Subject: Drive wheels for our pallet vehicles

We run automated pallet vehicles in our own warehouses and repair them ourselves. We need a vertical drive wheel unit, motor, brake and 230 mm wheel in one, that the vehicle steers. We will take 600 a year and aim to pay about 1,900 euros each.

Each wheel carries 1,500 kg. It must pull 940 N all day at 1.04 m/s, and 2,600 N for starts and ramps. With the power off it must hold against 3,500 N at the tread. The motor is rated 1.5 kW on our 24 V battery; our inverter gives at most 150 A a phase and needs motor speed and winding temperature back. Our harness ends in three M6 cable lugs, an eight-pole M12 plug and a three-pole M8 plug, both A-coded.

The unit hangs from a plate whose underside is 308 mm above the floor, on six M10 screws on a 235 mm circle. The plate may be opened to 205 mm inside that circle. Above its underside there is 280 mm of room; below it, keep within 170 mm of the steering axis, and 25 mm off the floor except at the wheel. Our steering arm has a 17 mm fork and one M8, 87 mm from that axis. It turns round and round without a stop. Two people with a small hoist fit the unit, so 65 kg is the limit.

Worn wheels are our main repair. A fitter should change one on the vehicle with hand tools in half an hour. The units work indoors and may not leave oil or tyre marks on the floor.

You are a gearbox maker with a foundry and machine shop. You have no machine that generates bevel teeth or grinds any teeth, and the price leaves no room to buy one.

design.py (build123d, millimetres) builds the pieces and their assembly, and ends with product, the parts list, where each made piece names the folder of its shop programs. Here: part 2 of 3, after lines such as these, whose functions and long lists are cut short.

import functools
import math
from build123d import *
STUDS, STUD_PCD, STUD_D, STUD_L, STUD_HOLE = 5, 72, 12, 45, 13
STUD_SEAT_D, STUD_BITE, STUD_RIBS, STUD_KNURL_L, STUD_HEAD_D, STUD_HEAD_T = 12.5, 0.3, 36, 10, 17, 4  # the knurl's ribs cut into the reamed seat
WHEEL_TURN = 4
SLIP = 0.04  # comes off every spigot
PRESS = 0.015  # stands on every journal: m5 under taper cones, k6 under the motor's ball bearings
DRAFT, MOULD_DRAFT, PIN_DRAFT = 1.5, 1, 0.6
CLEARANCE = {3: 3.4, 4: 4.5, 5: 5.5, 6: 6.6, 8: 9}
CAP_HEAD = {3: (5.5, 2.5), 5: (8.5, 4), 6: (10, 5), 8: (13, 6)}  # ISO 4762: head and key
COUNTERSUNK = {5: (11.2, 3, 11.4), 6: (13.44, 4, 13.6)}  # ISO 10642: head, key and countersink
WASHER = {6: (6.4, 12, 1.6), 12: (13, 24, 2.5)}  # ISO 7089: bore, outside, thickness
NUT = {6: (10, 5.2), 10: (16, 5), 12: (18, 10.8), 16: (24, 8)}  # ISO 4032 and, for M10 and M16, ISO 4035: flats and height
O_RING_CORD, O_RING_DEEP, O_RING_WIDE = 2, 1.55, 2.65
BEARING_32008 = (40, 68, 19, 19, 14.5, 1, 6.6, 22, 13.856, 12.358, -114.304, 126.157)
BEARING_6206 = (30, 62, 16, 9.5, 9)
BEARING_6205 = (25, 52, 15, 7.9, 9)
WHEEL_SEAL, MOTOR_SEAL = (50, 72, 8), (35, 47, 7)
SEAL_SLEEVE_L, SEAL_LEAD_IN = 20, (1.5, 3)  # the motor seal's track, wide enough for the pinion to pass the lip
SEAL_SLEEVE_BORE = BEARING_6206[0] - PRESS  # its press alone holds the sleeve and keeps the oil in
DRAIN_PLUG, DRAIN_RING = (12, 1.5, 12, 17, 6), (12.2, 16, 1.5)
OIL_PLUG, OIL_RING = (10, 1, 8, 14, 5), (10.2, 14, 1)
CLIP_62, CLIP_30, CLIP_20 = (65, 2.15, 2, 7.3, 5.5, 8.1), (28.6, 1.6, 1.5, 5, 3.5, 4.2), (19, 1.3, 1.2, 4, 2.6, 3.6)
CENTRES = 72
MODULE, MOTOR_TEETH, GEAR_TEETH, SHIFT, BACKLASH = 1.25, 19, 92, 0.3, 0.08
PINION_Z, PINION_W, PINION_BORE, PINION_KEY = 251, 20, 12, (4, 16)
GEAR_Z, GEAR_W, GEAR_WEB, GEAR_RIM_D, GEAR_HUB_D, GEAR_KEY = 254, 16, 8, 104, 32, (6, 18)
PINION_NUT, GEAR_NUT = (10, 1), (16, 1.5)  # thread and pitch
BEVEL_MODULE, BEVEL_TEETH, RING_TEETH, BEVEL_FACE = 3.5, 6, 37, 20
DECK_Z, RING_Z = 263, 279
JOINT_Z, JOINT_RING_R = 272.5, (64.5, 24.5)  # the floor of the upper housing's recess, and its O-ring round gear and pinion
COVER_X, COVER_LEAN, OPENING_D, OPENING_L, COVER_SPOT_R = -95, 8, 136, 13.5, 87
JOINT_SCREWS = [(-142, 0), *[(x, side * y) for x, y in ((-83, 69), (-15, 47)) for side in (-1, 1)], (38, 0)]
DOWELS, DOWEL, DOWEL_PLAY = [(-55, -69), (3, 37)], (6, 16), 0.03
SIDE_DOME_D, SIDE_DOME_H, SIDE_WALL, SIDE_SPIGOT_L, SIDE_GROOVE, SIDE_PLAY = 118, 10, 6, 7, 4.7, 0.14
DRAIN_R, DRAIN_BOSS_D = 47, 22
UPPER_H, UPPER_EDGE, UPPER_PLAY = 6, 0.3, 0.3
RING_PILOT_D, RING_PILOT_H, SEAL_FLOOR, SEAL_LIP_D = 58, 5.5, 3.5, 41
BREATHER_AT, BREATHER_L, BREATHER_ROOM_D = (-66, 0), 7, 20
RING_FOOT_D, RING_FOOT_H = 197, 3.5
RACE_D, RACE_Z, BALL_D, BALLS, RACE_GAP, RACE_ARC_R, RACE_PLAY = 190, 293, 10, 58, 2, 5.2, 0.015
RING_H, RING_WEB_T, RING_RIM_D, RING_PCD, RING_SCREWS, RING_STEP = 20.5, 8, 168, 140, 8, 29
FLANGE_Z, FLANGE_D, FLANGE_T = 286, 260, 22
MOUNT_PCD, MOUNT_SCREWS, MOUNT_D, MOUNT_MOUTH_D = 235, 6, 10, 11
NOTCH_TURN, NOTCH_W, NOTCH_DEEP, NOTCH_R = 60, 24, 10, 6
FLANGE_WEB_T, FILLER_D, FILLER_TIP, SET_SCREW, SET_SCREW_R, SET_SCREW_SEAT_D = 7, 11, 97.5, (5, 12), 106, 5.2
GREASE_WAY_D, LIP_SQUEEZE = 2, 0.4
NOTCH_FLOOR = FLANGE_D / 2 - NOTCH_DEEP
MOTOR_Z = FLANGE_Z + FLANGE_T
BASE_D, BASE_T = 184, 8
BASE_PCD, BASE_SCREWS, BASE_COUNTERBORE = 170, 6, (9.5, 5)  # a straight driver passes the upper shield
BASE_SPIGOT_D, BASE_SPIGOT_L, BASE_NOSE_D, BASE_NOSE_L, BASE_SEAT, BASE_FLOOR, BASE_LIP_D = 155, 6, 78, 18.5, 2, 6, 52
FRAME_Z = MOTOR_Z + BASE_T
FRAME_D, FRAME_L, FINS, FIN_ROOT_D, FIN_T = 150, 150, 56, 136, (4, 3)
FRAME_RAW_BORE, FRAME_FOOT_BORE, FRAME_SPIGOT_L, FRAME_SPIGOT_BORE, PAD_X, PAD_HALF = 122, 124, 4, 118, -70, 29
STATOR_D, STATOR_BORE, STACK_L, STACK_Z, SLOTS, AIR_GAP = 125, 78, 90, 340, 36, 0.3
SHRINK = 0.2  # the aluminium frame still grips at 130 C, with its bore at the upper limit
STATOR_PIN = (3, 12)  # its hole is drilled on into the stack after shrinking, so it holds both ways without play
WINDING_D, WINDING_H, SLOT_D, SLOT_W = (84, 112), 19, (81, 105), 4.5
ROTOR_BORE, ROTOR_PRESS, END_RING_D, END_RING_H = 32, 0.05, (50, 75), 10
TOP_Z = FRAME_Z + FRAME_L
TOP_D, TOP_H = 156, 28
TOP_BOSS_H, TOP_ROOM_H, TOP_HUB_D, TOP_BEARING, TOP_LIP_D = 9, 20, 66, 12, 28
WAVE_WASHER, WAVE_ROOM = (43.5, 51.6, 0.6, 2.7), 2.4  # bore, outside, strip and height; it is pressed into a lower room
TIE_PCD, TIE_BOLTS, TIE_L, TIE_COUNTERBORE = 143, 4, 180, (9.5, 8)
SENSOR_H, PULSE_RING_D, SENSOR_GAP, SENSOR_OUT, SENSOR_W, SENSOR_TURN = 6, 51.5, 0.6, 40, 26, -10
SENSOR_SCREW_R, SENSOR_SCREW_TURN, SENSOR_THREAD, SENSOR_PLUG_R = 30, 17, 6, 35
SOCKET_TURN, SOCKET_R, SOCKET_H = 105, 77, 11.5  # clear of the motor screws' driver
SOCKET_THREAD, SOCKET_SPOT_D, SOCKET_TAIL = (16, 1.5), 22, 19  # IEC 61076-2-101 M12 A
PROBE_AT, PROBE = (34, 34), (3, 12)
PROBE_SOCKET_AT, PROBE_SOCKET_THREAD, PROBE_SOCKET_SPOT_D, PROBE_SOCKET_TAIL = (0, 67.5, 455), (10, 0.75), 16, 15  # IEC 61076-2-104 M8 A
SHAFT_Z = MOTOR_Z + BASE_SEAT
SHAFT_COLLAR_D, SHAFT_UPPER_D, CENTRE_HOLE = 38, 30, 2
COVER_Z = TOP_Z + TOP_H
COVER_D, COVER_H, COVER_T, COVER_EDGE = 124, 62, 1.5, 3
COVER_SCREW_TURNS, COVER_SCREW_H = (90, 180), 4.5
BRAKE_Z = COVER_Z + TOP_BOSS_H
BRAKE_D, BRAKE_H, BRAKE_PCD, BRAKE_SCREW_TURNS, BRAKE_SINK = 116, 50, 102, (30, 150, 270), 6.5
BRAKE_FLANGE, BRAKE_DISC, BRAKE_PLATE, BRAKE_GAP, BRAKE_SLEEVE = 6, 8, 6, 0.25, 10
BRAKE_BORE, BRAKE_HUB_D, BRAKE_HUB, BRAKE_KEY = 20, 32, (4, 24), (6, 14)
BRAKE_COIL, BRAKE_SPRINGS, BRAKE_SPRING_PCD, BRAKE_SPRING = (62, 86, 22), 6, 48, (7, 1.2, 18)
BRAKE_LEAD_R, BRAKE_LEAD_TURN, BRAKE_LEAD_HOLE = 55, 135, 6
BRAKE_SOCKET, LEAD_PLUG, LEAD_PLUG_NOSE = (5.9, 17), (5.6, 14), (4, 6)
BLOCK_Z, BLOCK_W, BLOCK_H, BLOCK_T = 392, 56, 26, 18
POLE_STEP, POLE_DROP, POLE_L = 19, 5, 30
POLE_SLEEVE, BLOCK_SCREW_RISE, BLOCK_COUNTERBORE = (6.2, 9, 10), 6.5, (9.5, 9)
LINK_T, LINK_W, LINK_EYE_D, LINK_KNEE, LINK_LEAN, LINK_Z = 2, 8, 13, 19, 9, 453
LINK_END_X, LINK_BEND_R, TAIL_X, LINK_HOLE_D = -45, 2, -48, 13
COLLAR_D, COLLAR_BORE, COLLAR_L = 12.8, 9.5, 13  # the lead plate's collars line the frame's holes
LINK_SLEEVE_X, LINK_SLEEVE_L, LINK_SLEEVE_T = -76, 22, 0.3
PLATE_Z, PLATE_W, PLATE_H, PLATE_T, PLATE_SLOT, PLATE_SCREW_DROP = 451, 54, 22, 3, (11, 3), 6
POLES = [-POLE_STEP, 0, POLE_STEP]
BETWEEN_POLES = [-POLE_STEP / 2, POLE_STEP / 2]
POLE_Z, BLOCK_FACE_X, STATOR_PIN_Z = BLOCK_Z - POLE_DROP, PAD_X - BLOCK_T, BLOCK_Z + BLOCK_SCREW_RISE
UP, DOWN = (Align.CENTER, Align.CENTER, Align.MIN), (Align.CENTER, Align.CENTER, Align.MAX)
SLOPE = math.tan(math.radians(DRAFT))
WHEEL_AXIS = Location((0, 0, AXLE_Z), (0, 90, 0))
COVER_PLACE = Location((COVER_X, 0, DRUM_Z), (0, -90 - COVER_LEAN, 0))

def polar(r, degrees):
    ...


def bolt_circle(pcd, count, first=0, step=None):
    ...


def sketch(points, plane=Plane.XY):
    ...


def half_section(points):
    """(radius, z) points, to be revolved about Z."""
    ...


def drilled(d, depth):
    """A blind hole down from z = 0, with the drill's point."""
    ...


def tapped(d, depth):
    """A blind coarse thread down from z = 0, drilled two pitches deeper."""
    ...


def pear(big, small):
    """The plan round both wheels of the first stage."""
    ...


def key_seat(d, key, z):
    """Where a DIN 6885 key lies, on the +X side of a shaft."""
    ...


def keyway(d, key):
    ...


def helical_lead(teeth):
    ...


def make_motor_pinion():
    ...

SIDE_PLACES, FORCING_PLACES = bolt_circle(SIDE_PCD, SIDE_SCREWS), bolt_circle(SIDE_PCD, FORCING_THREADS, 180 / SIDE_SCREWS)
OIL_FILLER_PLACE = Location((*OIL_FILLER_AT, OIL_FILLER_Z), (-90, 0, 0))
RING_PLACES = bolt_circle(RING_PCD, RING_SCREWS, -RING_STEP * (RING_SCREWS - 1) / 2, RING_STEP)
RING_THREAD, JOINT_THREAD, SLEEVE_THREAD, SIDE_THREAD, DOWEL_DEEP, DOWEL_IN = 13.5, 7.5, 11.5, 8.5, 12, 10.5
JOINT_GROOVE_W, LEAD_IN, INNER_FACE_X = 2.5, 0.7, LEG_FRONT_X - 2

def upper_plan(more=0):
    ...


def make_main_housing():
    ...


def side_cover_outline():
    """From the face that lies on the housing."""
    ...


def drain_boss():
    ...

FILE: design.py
def make_side_cover():
    with BuildPart() as cover:
        revolve(half_section(side_cover_outline()), Axis.Z)
        add(drain_boss())
        with Locations(*SIDE_PLACES):
            Hole(CLEARANCE[5] / 2)
        with Locations(*FORCING_PLACES):
            Hole(5 / 2)
        with Locations((-DRAIN_R, 0)):
            Hole(DRAIN_PLUG[0] / 2)
    return cover.part


def make_upper_housing():
    """From its joint face. Its top lies under the deck's, so that the swivel ring seats on the main housing alone."""
    top, seal, pilot = UPPER_H + RING_PILOT_H, MOTOR_SEAL[1] / 2, (RING_PILOT_D - SLIP) / 2
    with BuildPart() as housing:
        extrude(sketch(upper_plan()), UPPER_H, dir=(0, 0, 1))
        chamfer(housing.edges().group_by(Axis.Z)[-1], UPPER_EDGE)
        revolve(half_section([(0, UPPER_H), (pilot, UPPER_H), (pilot, top, "C", LEAD_IN), (0, top)]), Axis.Z)
        revolve(half_section([(0, 0), (SEAL_LIP_D / 2, 0), (SEAL_LIP_D / 2, SEAL_FLOOR), (seal, SEAL_FLOOR), (seal, top - LEAD_IN), (seal + LEAD_IN, top), (0, top)]), Axis.Z, mode=Mode.SUBTRACT)
        with Locations((0, 0, UPPER_H)):
            with Locations(*JOINT_SCREWS):
                CounterSinkHole(CLEARANCE[5] / 2, COUNTERSUNK[5][2] / 2, UPPER_H, 90)
            with Locations(*DOWELS):
                Hole((DOWEL[0] + DOWEL_PLAY) / 2)
            with Locations(BREATHER_AT):
                Hole(OIL_PLUG[0] / 2)
    return housing.part


# ================================================================ Swivel
def race_arcs():
    """The track about a ball's centre: a gothic arch in each ring, which the ball touches at 45 degrees."""
    off = (RACE_ARC_R - BALL_D / 2 - RACE_PLAY) / math.sqrt(2)
    apex = math.sqrt(RACE_ARC_R**2 - off**2) - off
    return [[polar(apex, a), polar(BALL_D / 2 + RACE_PLAY, a + 45), polar(apex, a + 90)] for a in (-90, 0, 90, 180)]


def race_section(z):
    return Plane.XZ * Pos(RACE_D / 2, z) * Face(Wire([Edge.make_three_point_arc(*arc) for arc in race_arcs()]))


def swivel_ring_outline():
    """From its underside, without the race."""
    rim = (RACE_D - RACE_GAP) / 2
    return [(RING_PILOT_D / 2, 0, "C", 0.7), (RING_FOOT_D / 2, 0, "C", 0.5), (RING_FOOT_D / 2, RING_FOOT_H, "C", 0.5), (rim, RING_FOOT_H, "R", 0.5), (rim, RING_H, "C", 0.5), (RING_RIM_D / 2, RING_H, "C", 1),
            (RING_RIM_D / 2, RING_WEB_T, "R", 3), (RING_PILOT_D / 2, RING_WEB_T, "C", 0.5)]


def make_swivel_ring():
    with BuildPart() as ring:
        revolve(half_section(swivel_ring_outline()), Axis.Z)
        revolve(race_section(RACE_Z - RING_Z), Axis.Z, mode=Mode.SUBTRACT)
        with Locations(*RING_PLACES):
            Hole(CLEARANCE[8] / 2)
        with Locations(BREATHER_AT):
            Hole(BREATHER_ROOM_D / 2)
    return ring.part


def flange_outline():
    """From its underside, without the race."""
    recess, web = (RACE_D + RACE_GAP) / 2, FLANGE_T - FLANGE_WEB_T
    return [(recess, 0, "C", 0.5), (FLANGE_D / 2, 0, "C", 1), (FLANGE_D / 2, FLANGE_T, "C", 1), (BASE_SPIGOT_D / 2, FLANGE_T, "C", 0.7), (BASE_SPIGOT_D / 2, web, "C", 0.5), (recess, web, "R", 1)]


MOUNT_PLACES, BASE_PLACES = bolt_circle(MOUNT_PCD, MOUNT_SCREWS, 30), bolt_circle(BASE_PCD, BASE_SCREWS, 30)
FILLER_PLACE = Rot(0, 0, NOTCH_TURN) * Location((NOTCH_FLOOR, 0, RACE_Z - FLANGE_Z), (0, 90, 0))
SET_SCREW_AT = polar(SET_SCREW_R, NOTCH_TURN)


def make_mounting_flange():
    with BuildPart() as flange:
        revolve(half_section(flange_outline()), Axis.Z)
        revolve(race_section(RACE_Z - FLANGE_Z), Axis.Z, mode=Mode.SUBTRACT)
        with BuildSketch():
            with PolarLocations(NOTCH_FLOOR + NOTCH_DEEP, 1, NOTCH_TURN):
                RectangleRounded(2 * NOTCH_DEEP, NOTCH_W, NOTCH_R)
        extrude(amount=FLANGE_T, mode=Mode.SUBTRACT)
        with Locations(FILLER_PLACE):
            Cylinder(FILLER_D / 2, NOTCH_FLOOR - RACE_D / 2 + 1, align=DOWN, mode=Mode.SUBTRACT)
        for face in (Pos(0, 0, FLANGE_T), Rot(180, 0, 0)):
            with Locations(face), Locations(*MOUNT_PLACES):
                CounterSinkHole(MOUNT_D / 2, MOUNT_MOUTH_D / 2, FLANGE_T, 90)
        with Locations(*BASE_PLACES):
            Hole(5 / 2)
        with Locations((*SET_SCREW_AT, FLANGE_T)):
            Hole(SET_SCREW[0] / 2, MOTOR_Z - RACE_Z)
    return flange.part


FILLER_L, FILLER_GROOVE, NIPPLE_THREAD = NOTCH_FLOOR - FILLER_TIP, RACE_D / 2 + 0.2, 7
SET_SCREW_SEAT = MOTOR_Z - SET_SCREW[1] - RACE_Z  # above the plug's axis


def filling_plug_outline():
    return [(0, 0), ((FILLER_D - SLIP) / 2, 0, "C", 0.3), ((FILLER_D - SLIP) / 2, -FILLER_L, "C", 0.3), (0, -FILLER_L)]


def make_filling_plug():
    """From its outer end; the inner end carries on the race, a little relieved. The grease way passes under the set screw's seat."""
    with BuildPart() as plug:
        revolve(half_section(filling_plug_outline()), Axis.Z)
        add(tapped(6, NIPPLE_THREAD), mode=Mode.SUBTRACT)
        Hole(GREASE_WAY_D / 2)
        with Locations((0, 0, FILLER_GROOVE - NOTCH_FLOOR)):
            Cylinder(BALL_D / 2, 2 * FILLER_D, rotation=(90, 0, 0), mode=Mode.SUBTRACT)
        with Locations(Location((-SET_SCREW_SEAT, 0, SET_SCREW_R - NOTCH_FLOOR), (0, -90, 0))):
            Cylinder(SET_SCREW_SEAT_D / 2, FILLER_D, align=UP, mode=Mode.SUBTRACT)
    return plug.part


# ================================================================ Motor
def lower_shield_outline():
    """From the face that lies on the flange."""
    seat, clip, spigot, inner = BEARING_6206[1] / 2, BASE_SEAT - BEARING_6206[2], (BASE_SPIGOT_D - SLIP) / 2, (FRAME_FOOT_BORE - SLIP) / 2
    return [(seat, -BASE_NOSE_L, "C", 0.7), (BASE_NOSE_D / 2, -BASE_NOSE_L, "C", 1), (BASE_NOSE_D / 2, -BASE_SPIGOT_L, "R", 4), (spigot, -BASE_SPIGOT_L, "C", 0.7), (spigot, 0), (BASE_D / 2, 0, "C", 0.5), (BASE_D / 2, BASE_T, "R", 2),
            (inner, BASE_T), (inner, BASE_T + FRAME_SPIGOT_L, "C", 0.7), (FRAME_SPIGOT_BORE / 2, BASE_T + FRAME_SPIGOT_L), (FRAME_SPIGOT_BORE / 2, BASE_FLOOR, "R", 2), (BASE_LIP_D / 2, BASE_FLOOR), (BASE_LIP_D / 2, BASE_SEAT), (seat, BASE_SEAT),
            (seat, clip), (CLIP_62[0] / 2, clip), (CLIP_62[0] / 2, clip - CLIP_62[1]), (seat, clip - CLIP_62[1])]


TIE_PLACES = bolt_circle(TIE_PCD, TIE_BOLTS, 45)


def make_lower_shield():
    with BuildPart() as shield:
        revolve(half_section(lower_shield_outline()), Axis.Z)
        with Locations((0, 0, BASE_T)), Locations(*BASE_PLACES):
            CounterBoreHole(CLEARANCE[5] / 2, BASE_COUNTERBORE[0] / 2, BASE_COUNTERBORE[1])
        with Locations(*TIE_PLACES):
            Hole(5 / 2)
    return shield.part


def frame_section():
    """The extrusion: fins all round, but for the terminals' pad and the four tie bolts."""
    root, tip = FIN_ROOT_D / 2, FRAME_D / 2
    fin = [(root, -FIN_T[0] / 2, "R", 1), (tip, -FIN_T[1] / 2, "R", 1.2), (tip, FIN_T[1] / 2, "R", 1.2), (root, FIN_T[0] / 2, "R", 1)]
    points = []
    for k in range(FINS):
        turn = complex(*polar(1, 360 * k / FINS))
        if k == FINS // 2:
            foot = -math.sqrt(root**2 - (PAD_HALF - 1) ** 2)
            points += [(foot, PAD_HALF - 1, "R", 1), (PAD_X, PAD_HALF, "R", 1), (PAD_X, -PAD_HALF, "R", 1), (foot, 1 - PAD_HALF, "R", 1)]
        elif k % (FINS // TIE_BOLTS) == FINS // TIE_BOLTS // 2:
            points.append(polar(root, 360 * k / FINS))
        elif abs(k - FINS // 2) > 4:
            points += [((p := complex(x, y) * turn).real, p.imag, *corner) for x, y, *corner in fin]
    return points


def frame_outline():
    """The turned faces, in a tube that takes in the fins."""
    seat, foot, shoulder = STATOR_D / 2, FRAME_FOOT_BORE / 2, STACK_Z - FRAME_Z
    return [(FRAME_D / 2 + 1, 0), (foot, 0, "C", 0.7), (foot, FRAME_SPIGOT_L + 1), (FRAME_RAW_BORE / 2, FRAME_SPIGOT_L + 1), (FRAME_RAW_BORE / 2, shoulder), (seat, shoulder), (seat, FRAME_L, "C", 0.7), (FRAME_D / 2 + 1, FRAME_L)]


PROBE_SOCKET_PLACE = Pos(0, 0, -FRAME_Z) * Location(PROBE_SOCKET_AT, (-90, 0, 0))


def make_motor_frame():
    on_pad = lambda ys, z: [Location((PAD_X, y, z - FRAME_Z), (0, -90, 0)) for y in ys]
    with BuildPart() as frame:
        extrude(sketch(frame_section()), FRAME_L, dir=(0, 0, 1))
        revolve(half_section(frame_outline()), Axis.Z, mode=Mode.INTERSECT)
        for d, ys, z in ((LINK_HOLE_D, POLES, LINK_Z + LINK_T / 2), (5, BETWEEN_POLES, BLOCK_Z + BLOCK_SCREW_RISE), (4, BETWEEN_POLES, PLATE_Z - PLATE_SCREW_DROP), (STATOR_PIN[0], [0], STATOR_PIN_Z)):
            with Locations(*on_pad(ys, z)):
                Hole(d / 2, 20)
        with Locations(PROBE_SOCKET_PLACE):
            Cylinder(PROBE_SOCKET_SPOT_D / 2, 10, align=UP, mode=Mode.SUBTRACT)
            Hole(PROBE_SOCKET_THREAD[0] / 2, PROBE_SOCKET_TAIL)
    return frame.part


TOP_SEAT = TOP_BEARING + BEARING_6205[2] + WAVE_ROOM


def upper_shield_outline():
    """From the face that lies on the frame. The leads' channel round the hub stays as cast."""
    spigot, room, boss, seat, top = (STATOR_D - SLIP) / 2, FRAME_SPIGOT_BORE / 2, COVER_D / 2 - COVER_T - 0.1, BEARING_6205[1] / 2, TOP_H + TOP_BOSS_H
    return [(TOP_LIP_D / 2, top), (boss, top, "C", 0.7), (boss, TOP_H), (TOP_D / 2, TOP_H, "C", 0.7), (TOP_D / 2, 0, "C", 0.7), (spigot, 0), (spigot, -FRAME_SPIGOT_L, "C", 0.7), (room, -FRAME_SPIGOT_L),
            (room - (TOP_ROOM_H + FRAME_SPIGOT_L) * SLOPE, TOP_ROOM_H, "R", 3), (TOP_HUB_D / 2 + (TOP_ROOM_H - TOP_BEARING) * SLOPE, TOP_ROOM_H, "R", 3), (TOP_HUB_D / 2, TOP_BEARING), (seat, TOP_BEARING, "C", 0.7), (seat, TOP_SEAT), (TOP_LIP_D / 2, TOP_SEAT)]


BRAKE_PLACES = [polar(BRAKE_PCD / 2, a) for a in BRAKE_SCREW_TURNS]
BRAKE_LEAD_AT = polar(BRAKE_LEAD_R, BRAKE_LEAD_TURN)
SENSOR_PLACES = bolt_circle(2 * SENSOR_SCREW_R, 2, SENSOR_TURN - SENSOR_SCREW_TURN, 2 * SENSOR_SCREW_TURN)
SOCKET_PLACE = Rot(0, 0, SOCKET_TURN - 90) * Location((0, SOCKET_R, SOCKET_H), (-90, 0, 0))
SENSOR_PLUG_PLACE = Rot(0, 0, SENSOR_TURN) * Location((SENSOR_PLUG_R, SENSOR_W / 2, -SENSOR_H / 2), (-90, 0, 0))
COVER_THREAD = 8


def cover_screw_places(r, z):
    return [Rot(0, 0, a) * Location((r, 0, z), (0, 90, 0)) for a in COVER_SCREW_TURNS]


def make_upper_shield():
    with BuildPart() as shield:
        revolve(half_section(upper_shield_outline()), Axis.Z)
        with Locations((0, 0, TOP_H)), Locations(*TIE_PLACES):
            CounterBoreHole(CLEARANCE[5] / 2, TIE_COUNTERBORE[0] / 2, TIE_COUNTERBORE[1])
        with Locations((0, 0, TOP_H + TOP_BOSS_H)):
            with Locations(*BRAKE_PLACES):
                Hole(6 / 2, TOP_H)
            with Locations(BRAKE_LEAD_AT):
                Hole(BRAKE_LEAD_HOLE / 2, TOP_H)
        with Locations(*cover_screw_places(COVER_D / 2 - COVER_T, TOP_H + COVER_SCREW_H)):
            add(tapped(4, COVER_THREAD), mode=Mode.SUBTRACT)
        with Locations(*[Location((*place, TOP_BEARING), (180, 0, 0)) for place in SENSOR_PLACES]):
            add(tapped(3, SENSOR_THREAD), mode=Mode.SUBTRACT)
        with Locations(SOCKET_PLACE):
            Cylinder(SOCKET_SPOT_D / 2, 5, align=UP, mode=Mode.SUBTRACT)
            Hole(SOCKET_THREAD[0] / 2, SOCKET_TAIL + 2)
    return shield.part


PINION_SHOULDER, BRAKE_SHOULDER = PINION_Z + PINION_W - SHAFT_Z, BRAKE_Z + BRAKE_HUB[0] - SHAFT_Z
BRAKE_CLIP = BRAKE_Z + BRAKE_HUB[1] - SHAFT_Z
SHAFT_KEYS = ((PINION_BORE, PINION_KEY, PINION_SHOULDER - 1.5 - PINION_KEY[1] / 2), (BRAKE_BORE, BRAKE_KEY, (BRAKE_SHOULDER + BRAKE_CLIP) / 2))


def motor_shaft_outline():
    """From the shoulder that lies on the lower bearing."""
    thread, seat, lower, core, upper, hub = PINION_NUT[0] / 2, (PINION_BORE + PRESS) / 2, (BEARING_6206[0] + PRESS) / 2, (ROTOR_BORE + ROTOR_PRESS) / 2, (BEARING_6205[0] + PRESS) / 2, (BRAKE_BORE - SLIP) / 2
    nut, clip, stack, sensor = PINION_Z - SHAFT_Z, -BEARING_6206[2], STACK_Z - SHAFT_Z, TOP_Z + TOP_BEARING - SENSOR_H - SHAFT_Z
    end, top = nut - NUT[PINION_NUT[0]][1] - 1, BRAKE_CLIP + 5
    return [(0, end + CENTRE_HOLE), (CENTRE_HOLE, end), (thread, end, "C", 0.7), (thread, nut - 0.5), (thread - 0.8, nut - 0.5), (thread - 0.8, nut + 1.5), (seat, nut + 1.5, "C", 0.3), (seat, PINION_SHOULDER, "R", 0.5), (lower - 1.4, PINION_SHOULDER), (lower, PINION_SHOULDER + 3),
            (lower, clip - CLIP_30[1]), (CLIP_30[0] / 2, clip - CLIP_30[1]), (CLIP_30[0] / 2, clip), (lower, clip), (lower, 0, "R", 0.5), (SHAFT_COLLAR_D / 2, 0, "C", 0.5), (SHAFT_COLLAR_D / 2, stack, "C", 0.5), (core, stack, "R", 0.5),
            (core, stack + STACK_L), (SHAFT_UPPER_D / 2, stack + STACK_L + 3), (SHAFT_UPPER_D / 2, sensor, "C", 0.3), (upper, sensor, "R", 0.5), (upper, BRAKE_SHOULDER, "C", 0.7), (hub, BRAKE_SHOULDER, "R", 0.5),
            (hub, BRAKE_CLIP), (CLIP_20[0] / 2, BRAKE_CLIP), (CLIP_20[0] / 2, BRAKE_CLIP + CLIP_20[1]), (hub, BRAKE_CLIP + CLIP_20[1]), (hub, top, "C", 1), (CENTRE_HOLE, top), (0, top - CENTRE_HOLE)]


def make_motor_shaft():
    with BuildPart() as shaft:
        revolve(half_section(motor_shaft_outline()), Axis.Z)
        for d, key, z in SHAFT_KEYS:
            with BuildSketch(key_seat(d, key, z)):
                SlotOverall(key[1], key[0])
            extrude(amount=key[0], mode=Mode.SUBTRACT)
    return shaft.part


def seal_sleeve_outline():
    bore, track = SEAL_SLEEVE_BORE / 2, MOTOR_SEAL[0] / 2
    return [(bore, 0), (track - SEAL_LEAD_IN[0], 0), (track, SEAL_LEAD_IN[1]), (track, SEAL_SLEEVE_L, "C", 0.3), (bore, SEAL_SLEEVE_L, "C", 0.5)]


def make_seal_sleeve():
    with BuildPart() as sleeve:
        revolve(half_section(seal_sleeve_outline()), Axis.Z)
    return sleeve.part


def make_brake_cover():
    inner, top = COVER_D / 2 - COVER_T, COVER_H - COVER_T
    with BuildPart() as cover:
        revolve(half_section([(0, COVER_H), (COVER_D / 2, COVER_H, "R", COVER_EDGE + COVER_T), (COVER_D / 2, 0), (inner, 0), (inner, top, "R", COVER_EDGE), (0, top)]), Axis.Z)
        with Locations(*cover_screw_places(COVER_D / 2, COVER_SCREW_H)):
            Hole(CLEARANCE[4] / 2, 5)
    return cover.part


# ================================================================ Terminals; X across, Y up, Z away from the motor
POLE_HOLE, BLOCK_HOLE, BLOCK_EDGE, PLATE_EDGE = POLE_SLEEVE[1] + 0.3, CLEARANCE[5] + 0.2, 2, 3  # the holes at their wide ends
POLE_POCKET = (NUT[6][0] + 0.5, 13.2, 3)  # holds the bolt's head against turning
POLE_SEAT = BLOCK_T - POLE_SLEEVE[2]
POLE_SINK = POLE_SEAT + 0.3  # the sleeve stands proud of the pocket's floor, so the nut clamps metal only


def moulded_hole(d, depth, lean):
    """Up from its wide end at z = 0."""
    return Solid.make_cone(d / 2, d / 2 - depth * math.tan(math.radians(lean)), depth)


def make_terminal_block():
    with BuildPart() as pole:
        with BuildSketch():
            RectangleRounded(*POLE_POCKET)
        extrude(amount=POLE_SINK)
        draft(pole.faces().filter_by(Plane.XY, reverse=True), Plane.XY, MOULD_DRAFT)
        with Locations((0, 0, POLE_SINK)):
            add(moulded_hole(POLE_HOLE, BLOCK_T - POLE_SINK, PIN_DRAFT))
    with BuildPart() as block:
        with BuildSketch():
            RectangleRounded(BLOCK_W, BLOCK_H, BLOCK_EDGE)
        extrude(amount=BLOCK_T, taper=MOULD_DRAFT)
        with Locations(*[(x, -POLE_DROP) for x in POLES]):
            add(pole.part, mode=Mode.SUBTRACT)
        with Locations(*[Location((x, BLOCK_SCREW_RISE, BLOCK_T), (180, 0, 0)) for x in BETWEEN_POLES]):
            add(moulded_hole(BLOCK_COUNTERBORE[0], BLOCK_COUNTERBORE[1], MOULD_DRAFT), mode=Mode.SUBTRACT)
            with Locations((0, 0, BLOCK_COUNTERBORE[1])):
                add(moulded_hole(BLOCK_HOLE, BLOCK_T - BLOCK_COUNTERBORE[1], PIN_DRAFT), mode=Mode.SUBTRACT)
    return block.part


PLATE_SLOT_RISE = LINK_Z + LINK_T / 2 - PLATE_Z


def make_lead_plate():
    with BuildPart() as plate:
        with BuildSketch():
            RectangleRounded(PLATE_W, PLATE_H, PLATE_EDGE)
            with Locations(*[(x, PLATE_SLOT_RISE) for x in POLES]):
                SlotOverall(*PLATE_SLOT, mode=Mode.SUBTRACT)
            with Locations(*[(x, -PLATE_SCREW_DROP) for x in BETWEEN_POLES]):
                Circle(CLEARANCE[4] / 2, mode=Mode.SUBTRACT)
        extrude(amount=PLATE_T)
        less = COLLAR_L * math.tan(math.radians(MOULD_DRAFT))
        collar = [(COLLAR_BORE / 2, 0), (COLLAR_D / 2, 0), (COLLAR_D / 2 - less, -COLLAR_L, "C", 0.3), (COLLAR_BORE / 2 + less, -COLLAR_L)]
        with Locations(*[(x, PLATE_SLOT_RISE) for x in POLES]):
            add(Solid.revolve(half_section(collar), 360, Axis.Z))
    return plate.part


LINK_RISE, LINK_REACH = LINK_Z - POLE_Z, LINK_END_X - BLOCK_FACE_X


def make_phase_link():
    """From the middle of its eye, on the outer face; X runs up the motor and Z toward it."""
    lean = math.tan(math.radians(LINK_LEAN))
    knee = LINK_KNEE + LINK_T * math.tan(math.radians(LINK_LEAN / 2))
    inner = [(0, LINK_T), (LINK_KNEE, LINK_T, "R", LINK_BEND_R), (LINK_RISE, LINK_T + (LINK_RISE - LINK_KNEE) * lean, "R", LINK_BEND_R), (LINK_RISE, LINK_T + LINK_REACH)]
    outer = [(LINK_RISE + LINK_T, LINK_T + LINK_REACH), (LINK_RISE + LINK_T, (LINK_RISE + LINK_T - knee) * lean, "R", LINK_BEND_R + LINK_T), (knee, 0, "R", LINK_BEND_R + LINK_T), (0, 0)]
    with BuildPart() as link:
        extrude(sketch(inner + outer, Plane.XZ), LINK_W / 2, both=True)
        Cylinder(LINK_EYE_D / 2, LINK_T, align=UP)
        Hole(CLEARANCE[6] / 2, LINK_T + 1)
    return link.part


# ================================================================ Bought: motor core, brake, sensors, socket
def make_stator_core():
    with BuildPart() as core:
        with BuildSketch():
            Circle((STATOR_D + SHRINK) / 2)
            Circle(STATOR_BORE / 2, mode=Mode.SUBTRACT)
            with PolarLocations(sum(SLOT_D) / 4, SLOTS):
                Rectangle((SLOT_D[1] - SLOT_D[0]) / 2, SLOT_W, mode=Mode.SUBTRACT)
            with PolarLocations(STATOR_BORE / 2, SLOTS):
                Rectangle(4, 2, mode=Mode.SUBTRACT)
        extrude(amount=STACK_L)
        with Locations(Location((PAD_X, 0, STATOR_PIN_Z - STACK_Z), (0, -90, 0))):
            add(drilled(STATOR_PIN[0], STATOR_PIN[1] + 0.5), mode=Mode.SUBTRACT)
    return core.part

def make_stator_winding():
    inner, outer = WINDING_D[0] / 2, WINDING_D[1] / 2
    with BuildPart() as winding:
        with BuildSketch():
            with PolarLocations(sum(SLOT_D) / 4 + 0.8, SLOTS):
                Rectangle((SLOT_D[1] - SLOT_D[0]) / 2 - 2, SLOT_W - 0.4)
        extrude(amount=STACK_L)
        for foot, top in ((0, -WINDING_H), (STACK_L, STACK_L + WINDING_H)):
            revolve(half_section([(inner, foot), (outer, foot), (outer, top, "R", 5), (inner, top, "R", 5)]), Axis.Z)
        with Locations(*[(TAIL_X, y, LINK_Z - STACK_Z) for y in POLES]):
            Cylinder(2.5, 8, align=DOWN)  # the three phase tails
    return winding.part


def make_rotor_core():
    outer, (ring_in, ring_out) = STATOR_BORE / 2 - AIR_GAP, (d / 2 for d in END_RING_D)
    half = [(ROTOR_BORE / 2, 0, "C", 0.7), (ring_in, 0), (ring_in + 1, -END_RING_H), (ring_out - 1, -END_RING_H), (ring_out, 0), (outer, 0)]
    with BuildPart() as rotor:
        revolve(half_section(half + [(r, STACK_L - z, *corner) for r, z, *corner in reversed(half)]), Axis.Z)
    return rotor.part


BRAKE_POLE = BRAKE_FLANGE + BRAKE_DISC + BRAKE_PLATE + BRAKE_GAP
BRAKE_SPRING_PLACES = bolt_circle(BRAKE_SPRING_PCD, BRAKE_SPRINGS)
BRAKE_LEAD_H = 34


def make_brake_body():
    """Magnet body, spacer sleeves and end plate."""
    with BuildPart() as body:
        with Locations((0, 0, BRAKE_POLE)):
            Cylinder(BRAKE_D / 2, BRAKE_H - BRAKE_POLE, align=UP)
            chamfer(body.edges().group_by(Axis.Z)[-1], 1.5)
            with Locations(*BRAKE_SPRING_PLACES):
                Cylinder(BRAKE_SPRING[0] / 2 + 0.3, BRAKE_SPRING[2] - BRAKE_GAP, align=UP, mode=Mode.SUBTRACT)
        add(Pos(0, 0, BRAKE_POLE) * plain_ring(*BRAKE_COIL), mode=Mode.SUBTRACT)
        Cylinder(BRAKE_D / 2, BRAKE_FLANGE, align=UP)
        with Locations(*BRAKE_PLACES):
            Cylinder(BRAKE_SLEEVE / 2, BRAKE_POLE, align=UP)
        Hole(BRAKE_HUB_D / 2 + 1.5)
        with Locations((0, 0, BRAKE_H)), Locations(*BRAKE_PLACES):
            CounterBoreHole(6.4 / 2, 10.6 / 2, BRAKE_SINK)
        with PolarLocations(BRAKE_LEAD_R + 2, 1, BRAKE_LEAD_TURN):
            Box(BRAKE_LEAD_HOLE + 4, BRAKE_LEAD_HOLE, BRAKE_LEAD_H, align=UP, mode=Mode.SUBTRACT)
    return body.part


def make_brake_coil():
    with BuildPart() as coil:
        add(Pos(0, 0, BRAKE_POLE + 1) * plain_ring(BRAKE_COIL[0], BRAKE_COIL[1], BRAKE_COIL[2] - 1))
    return coil.part


def make_brake_armature():
    with BuildPart() as plate:
        add(Pos(0, 0, BRAKE_FLANGE + BRAKE_DISC) * plain_ring(BRAKE_HUB_D + 3, BRAKE_D - 1, BRAKE_PLATE))
        with Locations(*BRAKE_PLACES):
            Hole(BRAKE_SLEEVE / 2 + 0.2)
        with PolarLocations(BRAKE_LEAD_R + 2, 1, BRAKE_LEAD_TURN):
            Box(BRAKE_LEAD_HOLE + 4, BRAKE_LEAD_HOLE, BRAKE_LEAD_H, align=UP, mode=Mode.SUBTRACT)
    return plate.part


def make_brake_rotor():
    hub, disc, low, high = BRAKE_HUB_D / 2, (BRAKE_PCD - BRAKE_SLEEVE) / 2 - 1, BRAKE_FLANGE, BRAKE_FLANGE + BRAKE_DISC
    with BuildPart() as rotor:
        revolve(half_section([(BRAKE_BORE / 2, BRAKE_HUB[0], "C", 0.7), (hub, BRAKE_HUB[0]), (hub, low + 1.5), (disc - 14, low + 1.5), (disc - 14, low), (disc, low), (disc, high), (disc - 14, high), (disc - 14, high - 1.5),
                              (hub, high - 1.5), (hub, BRAKE_HUB[1]), (BRAKE_BORE / 2, BRAKE_HUB[1])]), Axis.Z)
        extrude(keyway(BRAKE_BORE, BRAKE_KEY), BRAKE_H, both=True, mode=Mode.SUBTRACT)
    return rotor.part


def make_encoder_head():
    """The Hall sensors, potted, with a keyed socket; they clear the upper bearing as the shield goes on."""
    with BuildPart() as head:
        with BuildSketch():
            RectangleRounded(2 * SENSOR_OUT, SENSOR_W, 2, rotation=SENSOR_TURN)
            Circle(PULSE_RING_D / 2 + SENSOR_GAP, mode=Mode.SUBTRACT)
            Rectangle(2 * SENSOR_OUT, 2 * SENSOR_W, SENSOR_TURN, align=(Align.MAX, Align.CENTER), mode=Mode.SUBTRACT)
            with Locations(*SENSOR_PLACES):
                Circle(CLEARANCE[3] / 2, mode=Mode.SUBTRACT)
        extrude(amount=-SENSOR_H)
        extrude(SENSOR_PLUG_PLACE * plug_nose(), -LEAD_PLUG_NOSE[1] - 0.5, mode=Mode.SUBTRACT)
    return head.part


def make_encoder_ring():
    """The magnetised pulse ring; only its hub touches the bearing."""
    bore, hub, rim = (BEARING_6205[0] + PRESS + SLIP) / 2, SHAFT_UPPER_D / 2 + 1, PULSE_RING_D / 2
    with BuildPart() as ring:
        revolve(half_section([(bore, -SENSOR_H, "C", 0.6), (rim, -SENSOR_H), (rim, -1), (rim - 3, -1), (rim - 3, 2 - SENSOR_H), (hub, 2 - SENSOR_H), (hub, 0), (bore, 0)]), Axis.Z)
    return ring.part


def make_temperature_sensor():
    with BuildPart() as probe:
        Box(PROBE[1], PROBE[0], PROBE[0], align=UP)
        fillet(probe.edges().filter_by(Axis.X), 1)
    return probe.part


def make_socket_shell():
    with BuildPart() as shell:
        revolve(half_section([(6, -15), (SOCKET_THREAD[0] / 2, -15), (SOCKET_THREAD[0] / 2, 0), (10, 0), (10, 4, "C", 0.4), (6, 4)]), Axis.Z)
    return shell.part


def make_socket_insert():
    contacts = [(0, 0), *bolt_circle(5.5, 7, 116)]
    with BuildPart() as insert:
        revolve(half_section([(0, -15), (6, -15), (6, -5), (4.2, -5), (4.2, 3.5), (0, 3.5)]), Axis.Z)
        with Locations((0, 4.2, 0)):
            Box(0.9, 0.7, 9, mode=Mode.SUBTRACT)  # the key of coding A
        with Locations((0, 0, 3.5)), Locations(*contacts):
            Cylinder(0.5, 8, align=DOWN, mode=Mode.SUBTRACT)
        with Locations((0, 0, -15)), Locations(*contacts):
            Cylinder(0.6, SOCKET_TAIL - 15, align=DOWN)  # solder ends
    return insert.part


def make_probe_socket_shell():
    with BuildPart() as shell:
        revolve(half_section([(4, -12), (PROBE_SOCKET_THREAD[0] / 2, -12), (PROBE_SOCKET_THREAD[0] / 2, 0), (6.5, 0), (6.5, 3, "C", 0.4), (4, 3)]), Axis.Z)
    return shell.part


def make_probe_socket_insert():
    contacts = bolt_circle(3.4, 3, 30)
    with BuildPart() as insert:
        revolve(half_section([(0, -12), (4, -12), (4, -4), (2.7, -4), (2.7, 2.5), (0, 2.5)]), Axis.Z)
        with Locations((0, 2.7, 0)):
            Box(0.9, 0.7, 8, mode=Mode.SUBTRACT)  # the key of coding A
        with Locations((0, 0, 2.5)), Locations(*contacts):
            Cylinder(0.5, 6, align=DOWN, mode=Mode.SUBTRACT)
        with Locations((0, 0, -12)), Locations(*contacts):
            Cylinder(0.6, PROBE_SOCKET_TAIL - 12, align=DOWN)  # solder ends
    return insert.part


def plug_nose():
    """Round, with a flat that keys it."""
    with BuildSketch() as nose:
        Circle(LEAD_PLUG_NOSE[0] / 2)
        with Locations((LEAD_PLUG_NOSE[0] / 2, 0)):
            Rectangle(1, LEAD_PLUG_NOSE[0], mode=Mode.SUBTRACT)
    return nose.sketch


def make_brake_socket():
    with BuildPart() as socket:
        Cylinder(BRAKE_SOCKET[0] / 2, BRAKE_SOCKET[1], align=DOWN)
        chamfer(socket.edges().group_by(Axis.Z)[0], 0.5)
        extrude(plug_nose(), -LEAD_PLUG_NOSE[1] - 0.5, mode=Mode.SUBTRACT)
    return socket.part


def make_lead_plug():
    with BuildPart() as plug:
        Cylinder(LEAD_PLUG[0] / 2, LEAD_PLUG[1], align=UP)
        chamfer(plug.edges().group_by(Axis.Z)[-1], 1)
        extrude(plug_nose(), -LEAD_PLUG_NOSE[1])
    return plug.part


def make_link_sleeve():
    """As it lies stretched on the link."""
    with BuildPart() as sleeve:
        with BuildSketch():
            RectangleRounded(LINK_W + 2 * LINK_SLEEVE_T, LINK_T + 2 * LINK_SLEEVE_T, LINK_SLEEVE_T)
            Rectangle(LINK_W, LINK_T, mode=Mode.SUBTRACT)
        extrude(amount=-LINK_SLEEVE_L)
    return sleeve.part


# ================================================================ Bought: bearings, seals, standard parts
def plain_ring(bore, outside, height):
    return Solid.revolve(half_section([(bore / 2, 0), (outside / 2, 0), (outside / 2, height), (bore / 2, height)]), 360, Axis.Z)


def make_plain_ring(bore, outside, height):
    with BuildPart() as ring:
        add(plain_ring(bore, outside, height))
    return ring.part


def make_taper_cup(size):
    _, outside, _, _, wide, corner, _, _, angle, _, apex, _ = size
    race = lambda z: 0.04 + (z - apex) * math.tan(math.radians(angle))
    with BuildPart() as cup:
        revolve(half_section([(race(0), 0), (outside / 2, 0, "R", corner), (outside / 2, wide), (race(wide), wide)]), Axis.Z)
    return cup.part


def make_taper_cone(size):
    """Inner ring, rollers and cage."""
    bore, outside, total, wide, _, corner, roller, rollers, angle, lean, apex, distance = size
    half = math.radians(angle - lean)
    long, low, high = 0.68 * wide, total - 0.87 * wide, total - 0.19 * wide
    small, large = ((z - apex) * math.tan(math.radians(lean) - half) + 0.05 for z in (low, high))
    cage, flare = (bore + outside) / 4 + 0.2 * roller, 0.41 * wide * math.tan(math.radians(lean))
    with BuildPart() as cone:
        with Locations((0, 0, (low + high) / 2)):
            Cone(cage - flare, cage + flare, 0.82 * wide)
            Cone(cage - flare - 0.12 * roller, cage + flare - 0.12 * roller, 0.82 * wide, mode=Mode.SUBTRACT)
        with Locations(*[Rot(0, 0, 360 * k / rollers) * Pos(0, 0, apex) * Rot(0, lean, 0) * Pos(0, 0, distance) for k in range(rollers)]):
            Cone((distance - long / 2) * math.tan(half), (distance + long / 2) * math.tan(half), long)
        revolve(half_section([(bore / 2, total - wide), (small + 0.12 * roller, total - wide), (small + 0.12 * roller, low), (small, low), (large, high),
                              (large + 0.35 * roller, high), (large + 0.35 * roller, total), (bore / 2, total, "R", corner)]), Axis.Z)
    return cone.part


def make_ball_outer_ring(size):
    """With its two seals."""
    bore, outside, wide, ball, _ = size
    middle = (bore + outside) / 4
    land, lip = middle + 0.3 * ball, middle - 0.3 * ball + 0.2
    with BuildPart() as ring:
        revolve(half_section([(outside / 2, 0, "R", 1), (outside / 2, wide, "R", 1), (land, wide), (land, wide - 0.4), (lip, wide - 0.4), (lip, wide - 1.4), (land, wide - 1.4), (land, 1.4), (lip, 1.4), (lip, 0.4), (land, 0.4), (land, 0)]), Axis.Z)
        with Locations((0, 0, wide / 2)):
            Torus(middle, ball / 2 + 0.04, mode=Mode.SUBTRACT)
    return ring.part


def make_ball_inner_ring(size):
    """With its balls."""
    bore, outside, wide, ball, balls = size
    middle = (bore + outside) / 4
    with BuildPart() as ring:
        revolve(half_section([(bore / 2, 0, "R", 1), (middle - 0.3 * ball, 0), (middle - 0.3 * ball, wide), (bore / 2, wide, "R", 1)]), Axis.Z)
        with Locations((0, 0, wide / 2)), PolarLocations(middle, balls, 20):
            Sphere(ball / 2)
    return ring.part


def make_lip_seal(size):
    """Air side at z = 0."""
    r, h, w = size[0] / 2, (size[1] - size[0]) / 2, size[2]
    case = [(0.93, 0), (1, 0.1), (1, 0.9), (0.93, 1), (0.76, 1), (0.72, 0.95), (0.72, 0.28)]
    lip = [(0.3, 0.28), (0.25, 0.42), (0.3, 0.56), (0.41, 0.62), (0.41, 0.72), (0.36, 0.88), (0.3, 0.95), (0.23, 0.95), (0, 0.72), (0.205, 0.28), (0.22, 0)]
    with BuildPart() as seal:
        revolve(half_section([(r + a * h, b * w) for a, b in case] + [(r + a * w, b * w) for a, b in lip]), Axis.Z)
    return seal.part


def make_swivel_seal():
    """A V-ring: it sits on the swivel ring's foot, and its lip presses under the flange."""
    seat, high = (RACE_D - RACE_GAP) / 2, FLANGE_Z - RING_Z - RING_FOOT_H + LIP_SQUEEZE
    with BuildPart() as seal:
        revolve(half_section([(seat, 0, "C", 0.4), (seat + 3, 0), (seat + 3, 1.4), (seat + 1.7, 1.8), (seat + 3.7, high - 0.5), (seat + 3.7, high), (seat + 2.9, high), (seat, 2.2)]), Axis.Z)
    return seal.part


def make_joint_o_ring():
    path = pear(*JOINT_RING_R)
    with BuildPart() as ring:
        with BuildSketch(Plane(origin=path @ 0, z_dir=path % 0)):
            Circle(O_RING_CORD / 2)
        sweep(path=path)
    return ring.part


def make_cover_o_ring():
    with BuildPart() as ring:
        Torus((OPENING_D - SIDE_PLAY) / 2 - O_RING_DEEP + O_RING_CORD / 2, O_RING_CORD / 2)
    return ring.part


def make_wave_washer():
    bore, outside, thick, high = WAVE_WASHER
    rim = lambda r: Edge.make_spline([Vector(*polar(r, a), (high - thick) / 2 * (1 + math.cos(math.radians(3 * a)))) for a in range(0, 360, 10)], periodic=True)
    with BuildPart() as washer:
        extrude(Face.make_surface_from_curves(rim(bore / 2), rim(outside / 2)), thick, dir=(0, 0, 1))
    return washer.part


def make_circlip(size, in_bore=False):
    groove, _, thick, lug, back, gap = size
    way = -1 if in_bore else 1
    with BuildPart() as clip:
        with BuildSketch():
            with Locations((0, way * 0.2 * back)):
                Circle(groove / 2 + way * 0.8 * back)
            if in_bore:
                add(Face(Wire.make_circle(groove / 2), [Pos(0, -0.2 * back) * Wire.make_circle(groove / 2 - 0.8 * back)]), mode=Mode.REPLACE)
            else:
                Circle(groove / 2, mode=Mode.SUBTRACT)
            eyes = [polar(groove / 2 + way * lug * 0.52, -90 + s * math.degrees((gap + lug) / (groove + way * lug))) for s in (-1, 1)]
            with Locations(*eyes):
                Circle(lug * 0.46)
                Circle(1, mode=Mode.SUBTRACT)
            Rectangle(gap, groove, align=(Align.CENTER, Align.MAX), mode=Mode.SUBTRACT)
        extrude(amount=thick)
    return clip.part


def make_key(size):
    with BuildPart() as key:
        with BuildSketch():
            SlotOverall(size[1], size[0])
        extrude(amount=size[0])
        chamfer(key.edges().group_by(Axis.Z)[0] + key.edges().group_by(Axis.Z)[-1], 0.3)
    return key.part


def make_dowel():
    with BuildPart() as pin:
        Cylinder(DOWEL[0] / 2, DOWEL[1], align=UP)
        chamfer(pin.edges().filter_by(GeomType.CIRCLE), 0.6)
    return pin.part


def make_spring_pin():
    with BuildPart() as pin:
        Cylinder(STATOR_PIN[0] / 2, STATOR_PIN[1], align=DOWN)
        chamfer(pin.edges().filter_by(GeomType.CIRCLE), 0.6, 0.3)
        Hole(STATOR_PIN[0] / 2 - 0.6)
        Box(0.36, STATOR_PIN[0], STATOR_PIN[1], align=(Align.CENTER, Align.MAX, Align.MAX), mode=Mode.SUBTRACT)
    return pin.part


def make_ball():
    with BuildPart() as ball:
        Sphere(BALL_D / 2)
    return ball.part


def shank(d, length):
    return [(0, -length), (d / 2, -length, "C", 0.6)]


def socketed(outline, key, top, deep):
    with BuildPart() as screw:
        revolve(half_section(outline), Axis.Z)
        with BuildSketch(Plane.XY.offset(top)):
            RegularPolygon(key / 2, 6, major_radius=False)
        extrude(amount=-deep, mode=Mode.SUBTRACT)
    return screw.part


def make_cap_screw(d, length):
    head, key = CAP_HEAD[d]
    return socketed([*shank(d, length), (d / 2, 0), (head / 2, 0), (head / 2, d, "C", 0.1 * d), (0, d)], key, d, 0.55 * d)


def make_countersunk_screw(d, length):
    head, key, _ = COUNTERSUNK[d]
    return socketed([*shank(d, length), (d / 2, (d - head) / 2), (head / 2, 0), (0, 0)], key, 0, 0.65 * key)


def make_button_screw():
    return socketed([*shank(4, 8), (2, 0), (3.8, 0), (3.8, 0.35), (2.9, 1.6, "R", 2), (1.6, 2.2), (0, 2.2)], 2.5, 2.2, 1.3)


def make_set_screw():
    return socketed([*shank(*SET_SCREW), (SET_SCREW[0] / 2, 0), (0, 0)], 2.5, 0, 3)


def make_screw_plug(size):
    d, pitch, length, head, key = size
    neck = d / 2 - 0.8 * pitch
    return socketed([(0, -length), (d / 2, -length, "C", 0.7 * pitch), (d / 2, -1.5 * pitch), (neck, -1.5 * pitch), (neck, 0), (head / 2, 0), (head / 2, 3, "C", 0.5), (0, 3)], key, 3, key + 1)


def hexagon(flats, height):
    """A nut's or head's body, with its corners turned off."""
    with BuildPart() as body:
        with BuildSketch():
            RegularPolygon(flats / 2, 6, major_radius=False)
        extrude(amount=height)
        revolve(half_section([(0, 0), (0.49 * flats, 0), (0.6 * flats, 0.075 * flats), (0.6 * flats, height - 0.075 * flats), (0.49 * flats, height), (0, height)]), Axis.Z, mode=Mode.INTERSECT)
    return body.part


def make_nut(d):
    with BuildPart() as nut:
        add(hexagon(*NUT[d]))
        Hole(d / 2)
    return nut.part


def make_hexagon_bolt(d, length):
    with BuildPart() as bolt:
        add(hexagon(NUT[d][0], {6: 4, 12: 7.5}[d]))
        revolve(half_section([*shank(d, length), (d / 2, 0), (0, 0)]), Axis.Z)
    return bolt.part


def make_wheel_stud():
    ribs = [polar((STUD_SEAT_D + (-1) ** k * STUD_BITE) / 2, 180 * k / STUD_RIBS) for k in range(2 * STUD_RIBS)]
    with BuildPart() as stud:
        revolve(half_section([(0, -STUD_L), (STUD_D / 2, -STUD_L, "C", 1), (STUD_D / 2, 0), (STUD_HEAD_D / 2, 0), (STUD_HEAD_D / 2, STUD_HEAD_T, "C", 1), (0, STUD_HEAD_T)]), Axis.Z)
        extrude(sketch(ribs), STUD_KNURL_L, dir=(0, 0, -1))
    return stud.part


def make_grease_nipple():
    with BuildPart() as nipple:
        with BuildSketch():
            RegularPolygon(7 / 2, 6, major_radius=False, rotation=30)
        extrude(amount=3)
        revolve(half_section([*shank(6, 5.5), (3, 3), (2.45, 4.4), (2.45, 5.8), (3.25, 6.8), (3.25, 7.9), (1.6, 10.5), (1, 10.5), (1, 10), (0, 10)]), Axis.Z)
        with Locations((0, 0, 9.6)):
            Sphere(0.9)
        with Locations((0, 0, 3)):
            Cylinder(1.25, 8.5, align=DOWN, mode=Mode.SUBTRACT)
    return nipple.part


def make_breather():
    with BuildPart() as breather:
        add(hexagon(13, 4))
        revolve(half_section([*shank(OIL_PLUG[0], BREATHER_L), (OIL_PLUG[0] / 2, 4), (6, 4), (6, 10, "R", 2), (0, 10)]), Axis.Z)
        with Locations((0, 0, 7)):
            Cylinder(2, 7 + BREATHER_L, align=DOWN, mode=Mode.SUBTRACT)
            Cylinder(0.75, 14, rotation=(90, 0, 0), mode=Mode.SUBTRACT)
    return breather.part


if __name__ == "__main__":
    # The train stands in mesh: the pinion shaft and the rotor are turned on from the wheel.
    BEVEL_RATIO, HELICAL_RATIO = -RING_TEETH / BEVEL_TEETH, -GEAR_TEETH / MOTOR_TEETH
    shaft_turn = WHEEL_TURN * BEVEL_RATIO
    rotor_turn = shaft_turn * HELICAL_RATIO - 360 * (GEAR_Z - PINION_Z) / helical_lead(MOTOR_TEETH)
    FLIP = Rot(180, 0, 0)
    at = lambda z, xy=(0, 0): Pos(*xy, z)
    on_axle = lambda x, xy=(0, 0): WHEEL_AXIS * Rot(0, 0, WHEEL_TURN) * Pos(*xy, x)
    on_pinion = lambda z: Pos(-CENTRES, 0, z) * Rot(0, 0, shaft_turn)
    in_sleeve = lambda z, xy=(0, 0): Pos(xy[0] - CENTRES, xy[1], z)
    on_rotor = lambda z: Pos(0, 0, z) * Rot(0, 0, rotor_turn)
    on_pad = lambda out, y, z: Plane(origin=(PAD_X - out, y, z), x_dir=(0, -1, 0), z_dir=(-1, 0, 0)).location
    filler, drain = at(FLANGE_Z) * FILLER_PLACE, COVER_PLACE * Pos(-DRAIN_R, 0, SIDE_DOME_H)
    sensor, socket, probe_socket = at(TOP_Z + TOP_BEARING), at(TOP_Z) * SOCKET_PLACE, at(FRAME_Z) * PROBE_SOCKET_PLACE
    vent, flush = at(JOINT_Z + UPPER_H, BREATHER_AT), lambda d: (COUNTERSUNK[d][0] - COUNTERSUNK[d][2]) / 2
    probe = at(STACK_Z + STACK_L + WINDING_H, PROBE_AT) * Rot(0, 0, -45)
    ball_turns = [(k + 1) * 360 / BALLS - 180 for k in range(BALLS)]  # from the filling hole
    terminal_stack = [BLOCK_T + LINK_T + k * (WASHER[6][2] + NUT[6][1]) for k in range(2)]

    wheel_cup, wheel_cone, ball, link = make_taper_cup(BEARING_32008), make_taper_cone(BEARING_32008), make_ball(), make_phase_link()
    m8x20, m5x12, m5x16, tie_bolt, m6x60 = make_cap_screw(8, 20), make_cap_screw(5, 12), make_cap_screw(5, 16), make_cap_screw(5, TIE_L), make_cap_screw(6, 60)
    m3x10, m5x10, gear_key, lead_plug = make_cap_screw(3, 10), make_cap_screw(5, 10), make_key(GEAR_KEY), make_lead_plug()
    oil_ring = make_plain_ring(*OIL_RING)
    sleeve_screw, housing_screw = make_countersunk_screw(6, 16), make_countersunk_screw(5, 12)
    button, dowel, pole_sleeve, link_sleeve = make_button_screw(), make_dowel(), make_plain_ring(*POLE_SLEEVE), make_link_sleeve()
    stud, wheel_washer, wheel_nut = make_wheel_stud(), make_plain_ring(*WASHER[12]), make_nut(12)
    pole, pole_washer, pole_nut = make_hexagon_bolt(6, POLE_L), make_plain_ring(*WASHER[6]), make_nut(6)
    brake_spring = make_plain_ring(BRAKE_SPRING[0] - 2 * BRAKE_SPRING[1], BRAKE_SPRING[0], BRAKE_SPRING[2])

    assembly = Compound(children=[
        at(FLANGE_Z) * make_mounting_flange(),  # Mounting flange-1
        *[at(RACE_Z, polar(RACE_D / 2, NOTCH_TURN + a)) * ball for a in ball_turns],  # Swivel ball
        filler * make_filling_plug(),  # Filling plug-1
        at(MOTOR_Z, SET_SCREW_AT) * make_set_screw(),  # Set screw, thread lock-1
        filler * make_grease_nipple(),  # Grease nipple-1
        at(MOTOR_Z) * make_lower_shield(),  # Lower end shield-1
        *[at(FRAME_Z - BASE_COUNTERBORE[1], p) * m5x10 for p in BASE_PLACES],  # Motor screw
        at(SHAFT_Z - BEARING_6206[2]) * make_ball_outer_ring(BEARING_6206),  # Motor bearing outer ring-1
        at(SHAFT_Z - BEARING_6206[2] - CLIP_62[2]) * make_circlip(CLIP_62, True),  # Bore circlip-1
        at(FRAME_Z) * make_motor_frame(),  # Motor frame-1
        at(STACK_Z) * make_stator_core(),  # Stator core-1
        at(STACK_Z) * make_stator_winding(),  # Stator winding-1
        on_pad(0, 0, STATOR_PIN_Z) * Rot(0, 0, 90) * make_spring_pin(),  # Stator pin-1
        probe * make_temperature_sensor(),  # Temperature sensor-1
        probe_socket * make_probe_socket_shell(),  # Sensor socket shell-1
        probe_socket * make_probe_socket_insert(),  # Sensor socket insert-1
        on_pad(0, 0, BLOCK_Z) * make_terminal_block(),  # Terminal block-1
        *[on_pad(POLE_SEAT, y, POLE_Z) * FLIP * Rot(0, 0, 30) * pole for y in POLES],  # Terminal stud
        *[on_pad(POLE_SEAT, y, POLE_Z) * pole_sleeve for y in POLES],  # Terminal sleeve
        *[on_pad(BLOCK_T - BLOCK_COUNTERBORE[1], y, BLOCK_Z + BLOCK_SCREW_RISE) * m5x16 for y in BETWEEN_POLES],  # Block screw
        on_pad(0, 0, PLATE_Z) * make_lead_plate(),  # Lead plate-1
        *[on_pad(PLATE_T, y, PLATE_Z - PLATE_SCREW_DROP) * button for y in BETWEEN_POLES],  # Plate screw
        *[Plane(origin=(BLOCK_FACE_X - LINK_T, y, POLE_Z), x_dir=(0, 0, 1), z_dir=(1, 0, 0)).location * link for y in POLES],  # Phase link
        *[on_pad(PAD_X - LINK_SLEEVE_X, y, LINK_Z + LINK_T / 2) * link_sleeve for y in POLES],  # Link sleeve
        *[on_pad(out, y, POLE_Z) * pole_washer for out in terminal_stack for y in POLES],  # Terminal washer
        *[on_pad(out + WASHER[6][2], y, POLE_Z) * pole_nut for out in terminal_stack for y in POLES],  # Terminal nut
        at(TOP_Z) * make_upper_shield(),  # Upper end shield-1
        *[at(COVER_Z - TIE_COUNTERBORE[1], p) * tie_bolt for p in TIE_PLACES],  # Tie bolt
        sensor * make_ball_outer_ring(BEARING_6205),  # Upper motor bearing outer ring-1
        sensor * make_encoder_head(),  # Encoder head-1
        *[sensor * at(-SENSOR_H, p) * FLIP * m3x10 for p in SENSOR_PLACES],  # Encoder screw
        sensor * SENSOR_PLUG_PLACE * lead_plug,  # Encoder lead plug-1
        at(TOP_Z + TOP_BEARING + BEARING_6205[2]) * make_wave_washer(),  # Wave washer-1
        socket * make_socket_shell(),  # Socket shell-1
        socket * make_socket_insert(),  # Socket insert-1
        at(BRAKE_Z, BRAKE_LEAD_AT) * make_brake_socket(),  # Brake lead socket-1
        at(BRAKE_Z, BRAKE_LEAD_AT) * lead_plug,  # Brake lead plug-1
        at(BRAKE_Z) * make_brake_body(),  # Brake magnet body-1
        at(BRAKE_Z) * make_brake_coil(),  # Brake coil-1
        at(BRAKE_Z) * make_brake_armature(),  # Brake armature-1
        *[at(BRAKE_Z + BRAKE_POLE - BRAKE_GAP, p) * brake_spring for p in BRAKE_SPRING_PLACES],  # Brake spring
        *[at(BRAKE_Z + BRAKE_H - BRAKE_SINK, p) * m6x60 for p in BRAKE_PLACES],  # Brake screw
        at(COVER_Z) * make_brake_cover(),  # Brake cover-1
        *[place * button for place in cover_screw_places(COVER_D / 2, COVER_Z + COVER_SCREW_H)],  # Brake cover screw, thread lock
        on_rotor(SHAFT_Z) * make_motor_shaft(),  # Motor shaft-1
        on_rotor(STACK_Z) * make_rotor_core(),  # Rotor core-1
        on_rotor(SHAFT_Z - BEARING_6206[2]) * make_ball_inner_ring(BEARING_6206),  # Motor bearing inner ring-1
        on_rotor(SHAFT_Z - BEARING_6206[2] - CLIP_30[2]) * make_circlip(CLIP_30),  # Bearing circlip-1
        on_rotor(SHAFT_Z - BEARING_6206[2] - CLIP_30[1] - SEAL_SLEEVE_L) * make_seal_sleeve(),  # Seal sleeve-1
        sensor * make_ball_inner_ring(BEARING_6205),  # Upper motor bearing inner ring-1
        sensor * make_encoder_ring(),  # Encoder ring-1
        on_rotor(SHAFT_Z) * key_seat(*SHAFT_KEYS[1]).location * make_key(BRAKE_KEY),  # Brake key-1
        on_rotor(BRAKE_Z) * make_brake_rotor(),  # Brake disc-1
        on_rotor(SHAFT_Z + BRAKE_CLIP) * make_circlip(CLIP_20),  # Brake circlip-1
        on_rotor(SHAFT_Z) * key_seat(*SHAFT_KEYS[0]).location * make_key(PINION_KEY),  # Pinion key-1
        on_rotor(PINION_Z) * make_motor_pinion(),  # Motor pinion-1
        on_rotor(PINION_Z) * FLIP * make_nut(PINION_NUT[0]),  # Pinion nut, thread lock-1
        at(RING_Z) * make_swivel_ring(),  # Swivel ring-1
        at(RING_Z + RING_FOOT_H) * make_swivel_seal(),  # Swivel seal-1
        *[at(RING_Z + RING_WEB_T, p) * m8x20 for p in RING_PLACES],  # Ring screw
        at(JOINT_Z) * make_upper_housing(),  # Upper housing-1
        at(JOINT_Z + SEAL_FLOOR + MOTOR_SEAL[2]) * FLIP * make_lip_seal(MOTOR_SEAL),  # Motor shaft seal-1
        vent * at(OIL_RING[2]) * make_breather(),  # Breather-1
        OIL_FILLER_PLACE * at(OIL_RING[2]) * make_screw_plug(OIL_PLUG),  # Filler plug-1
        *[place * oil_ring for place in (vent, OIL_FILLER_PLACE)],  # Plug ring
        *[at(JOINT_Z + UPPER_H + flush(5), p) * housing_screw for p in JOINT_SCREWS],  # Housing screw
        *[at(JOINT_Z - DOWEL_IN, p) * dowel for p in DOWELS],  # Dowel
        at(JOINT_Z - O_RING_DEEP + O_RING_CORD / 2) * make_joint_o_ring(),  # Housing O-ring-1
        at(0) * make_main_housing(),  # Main housing-1
        COVER_PLACE * make_side_cover(),  # Side cover-1
        COVER_PLACE * Pos(0, 0, O_RING_WIDE / 2 - SIDE_GROOVE) * make_cover_o_ring(),  # Cover O-ring-1
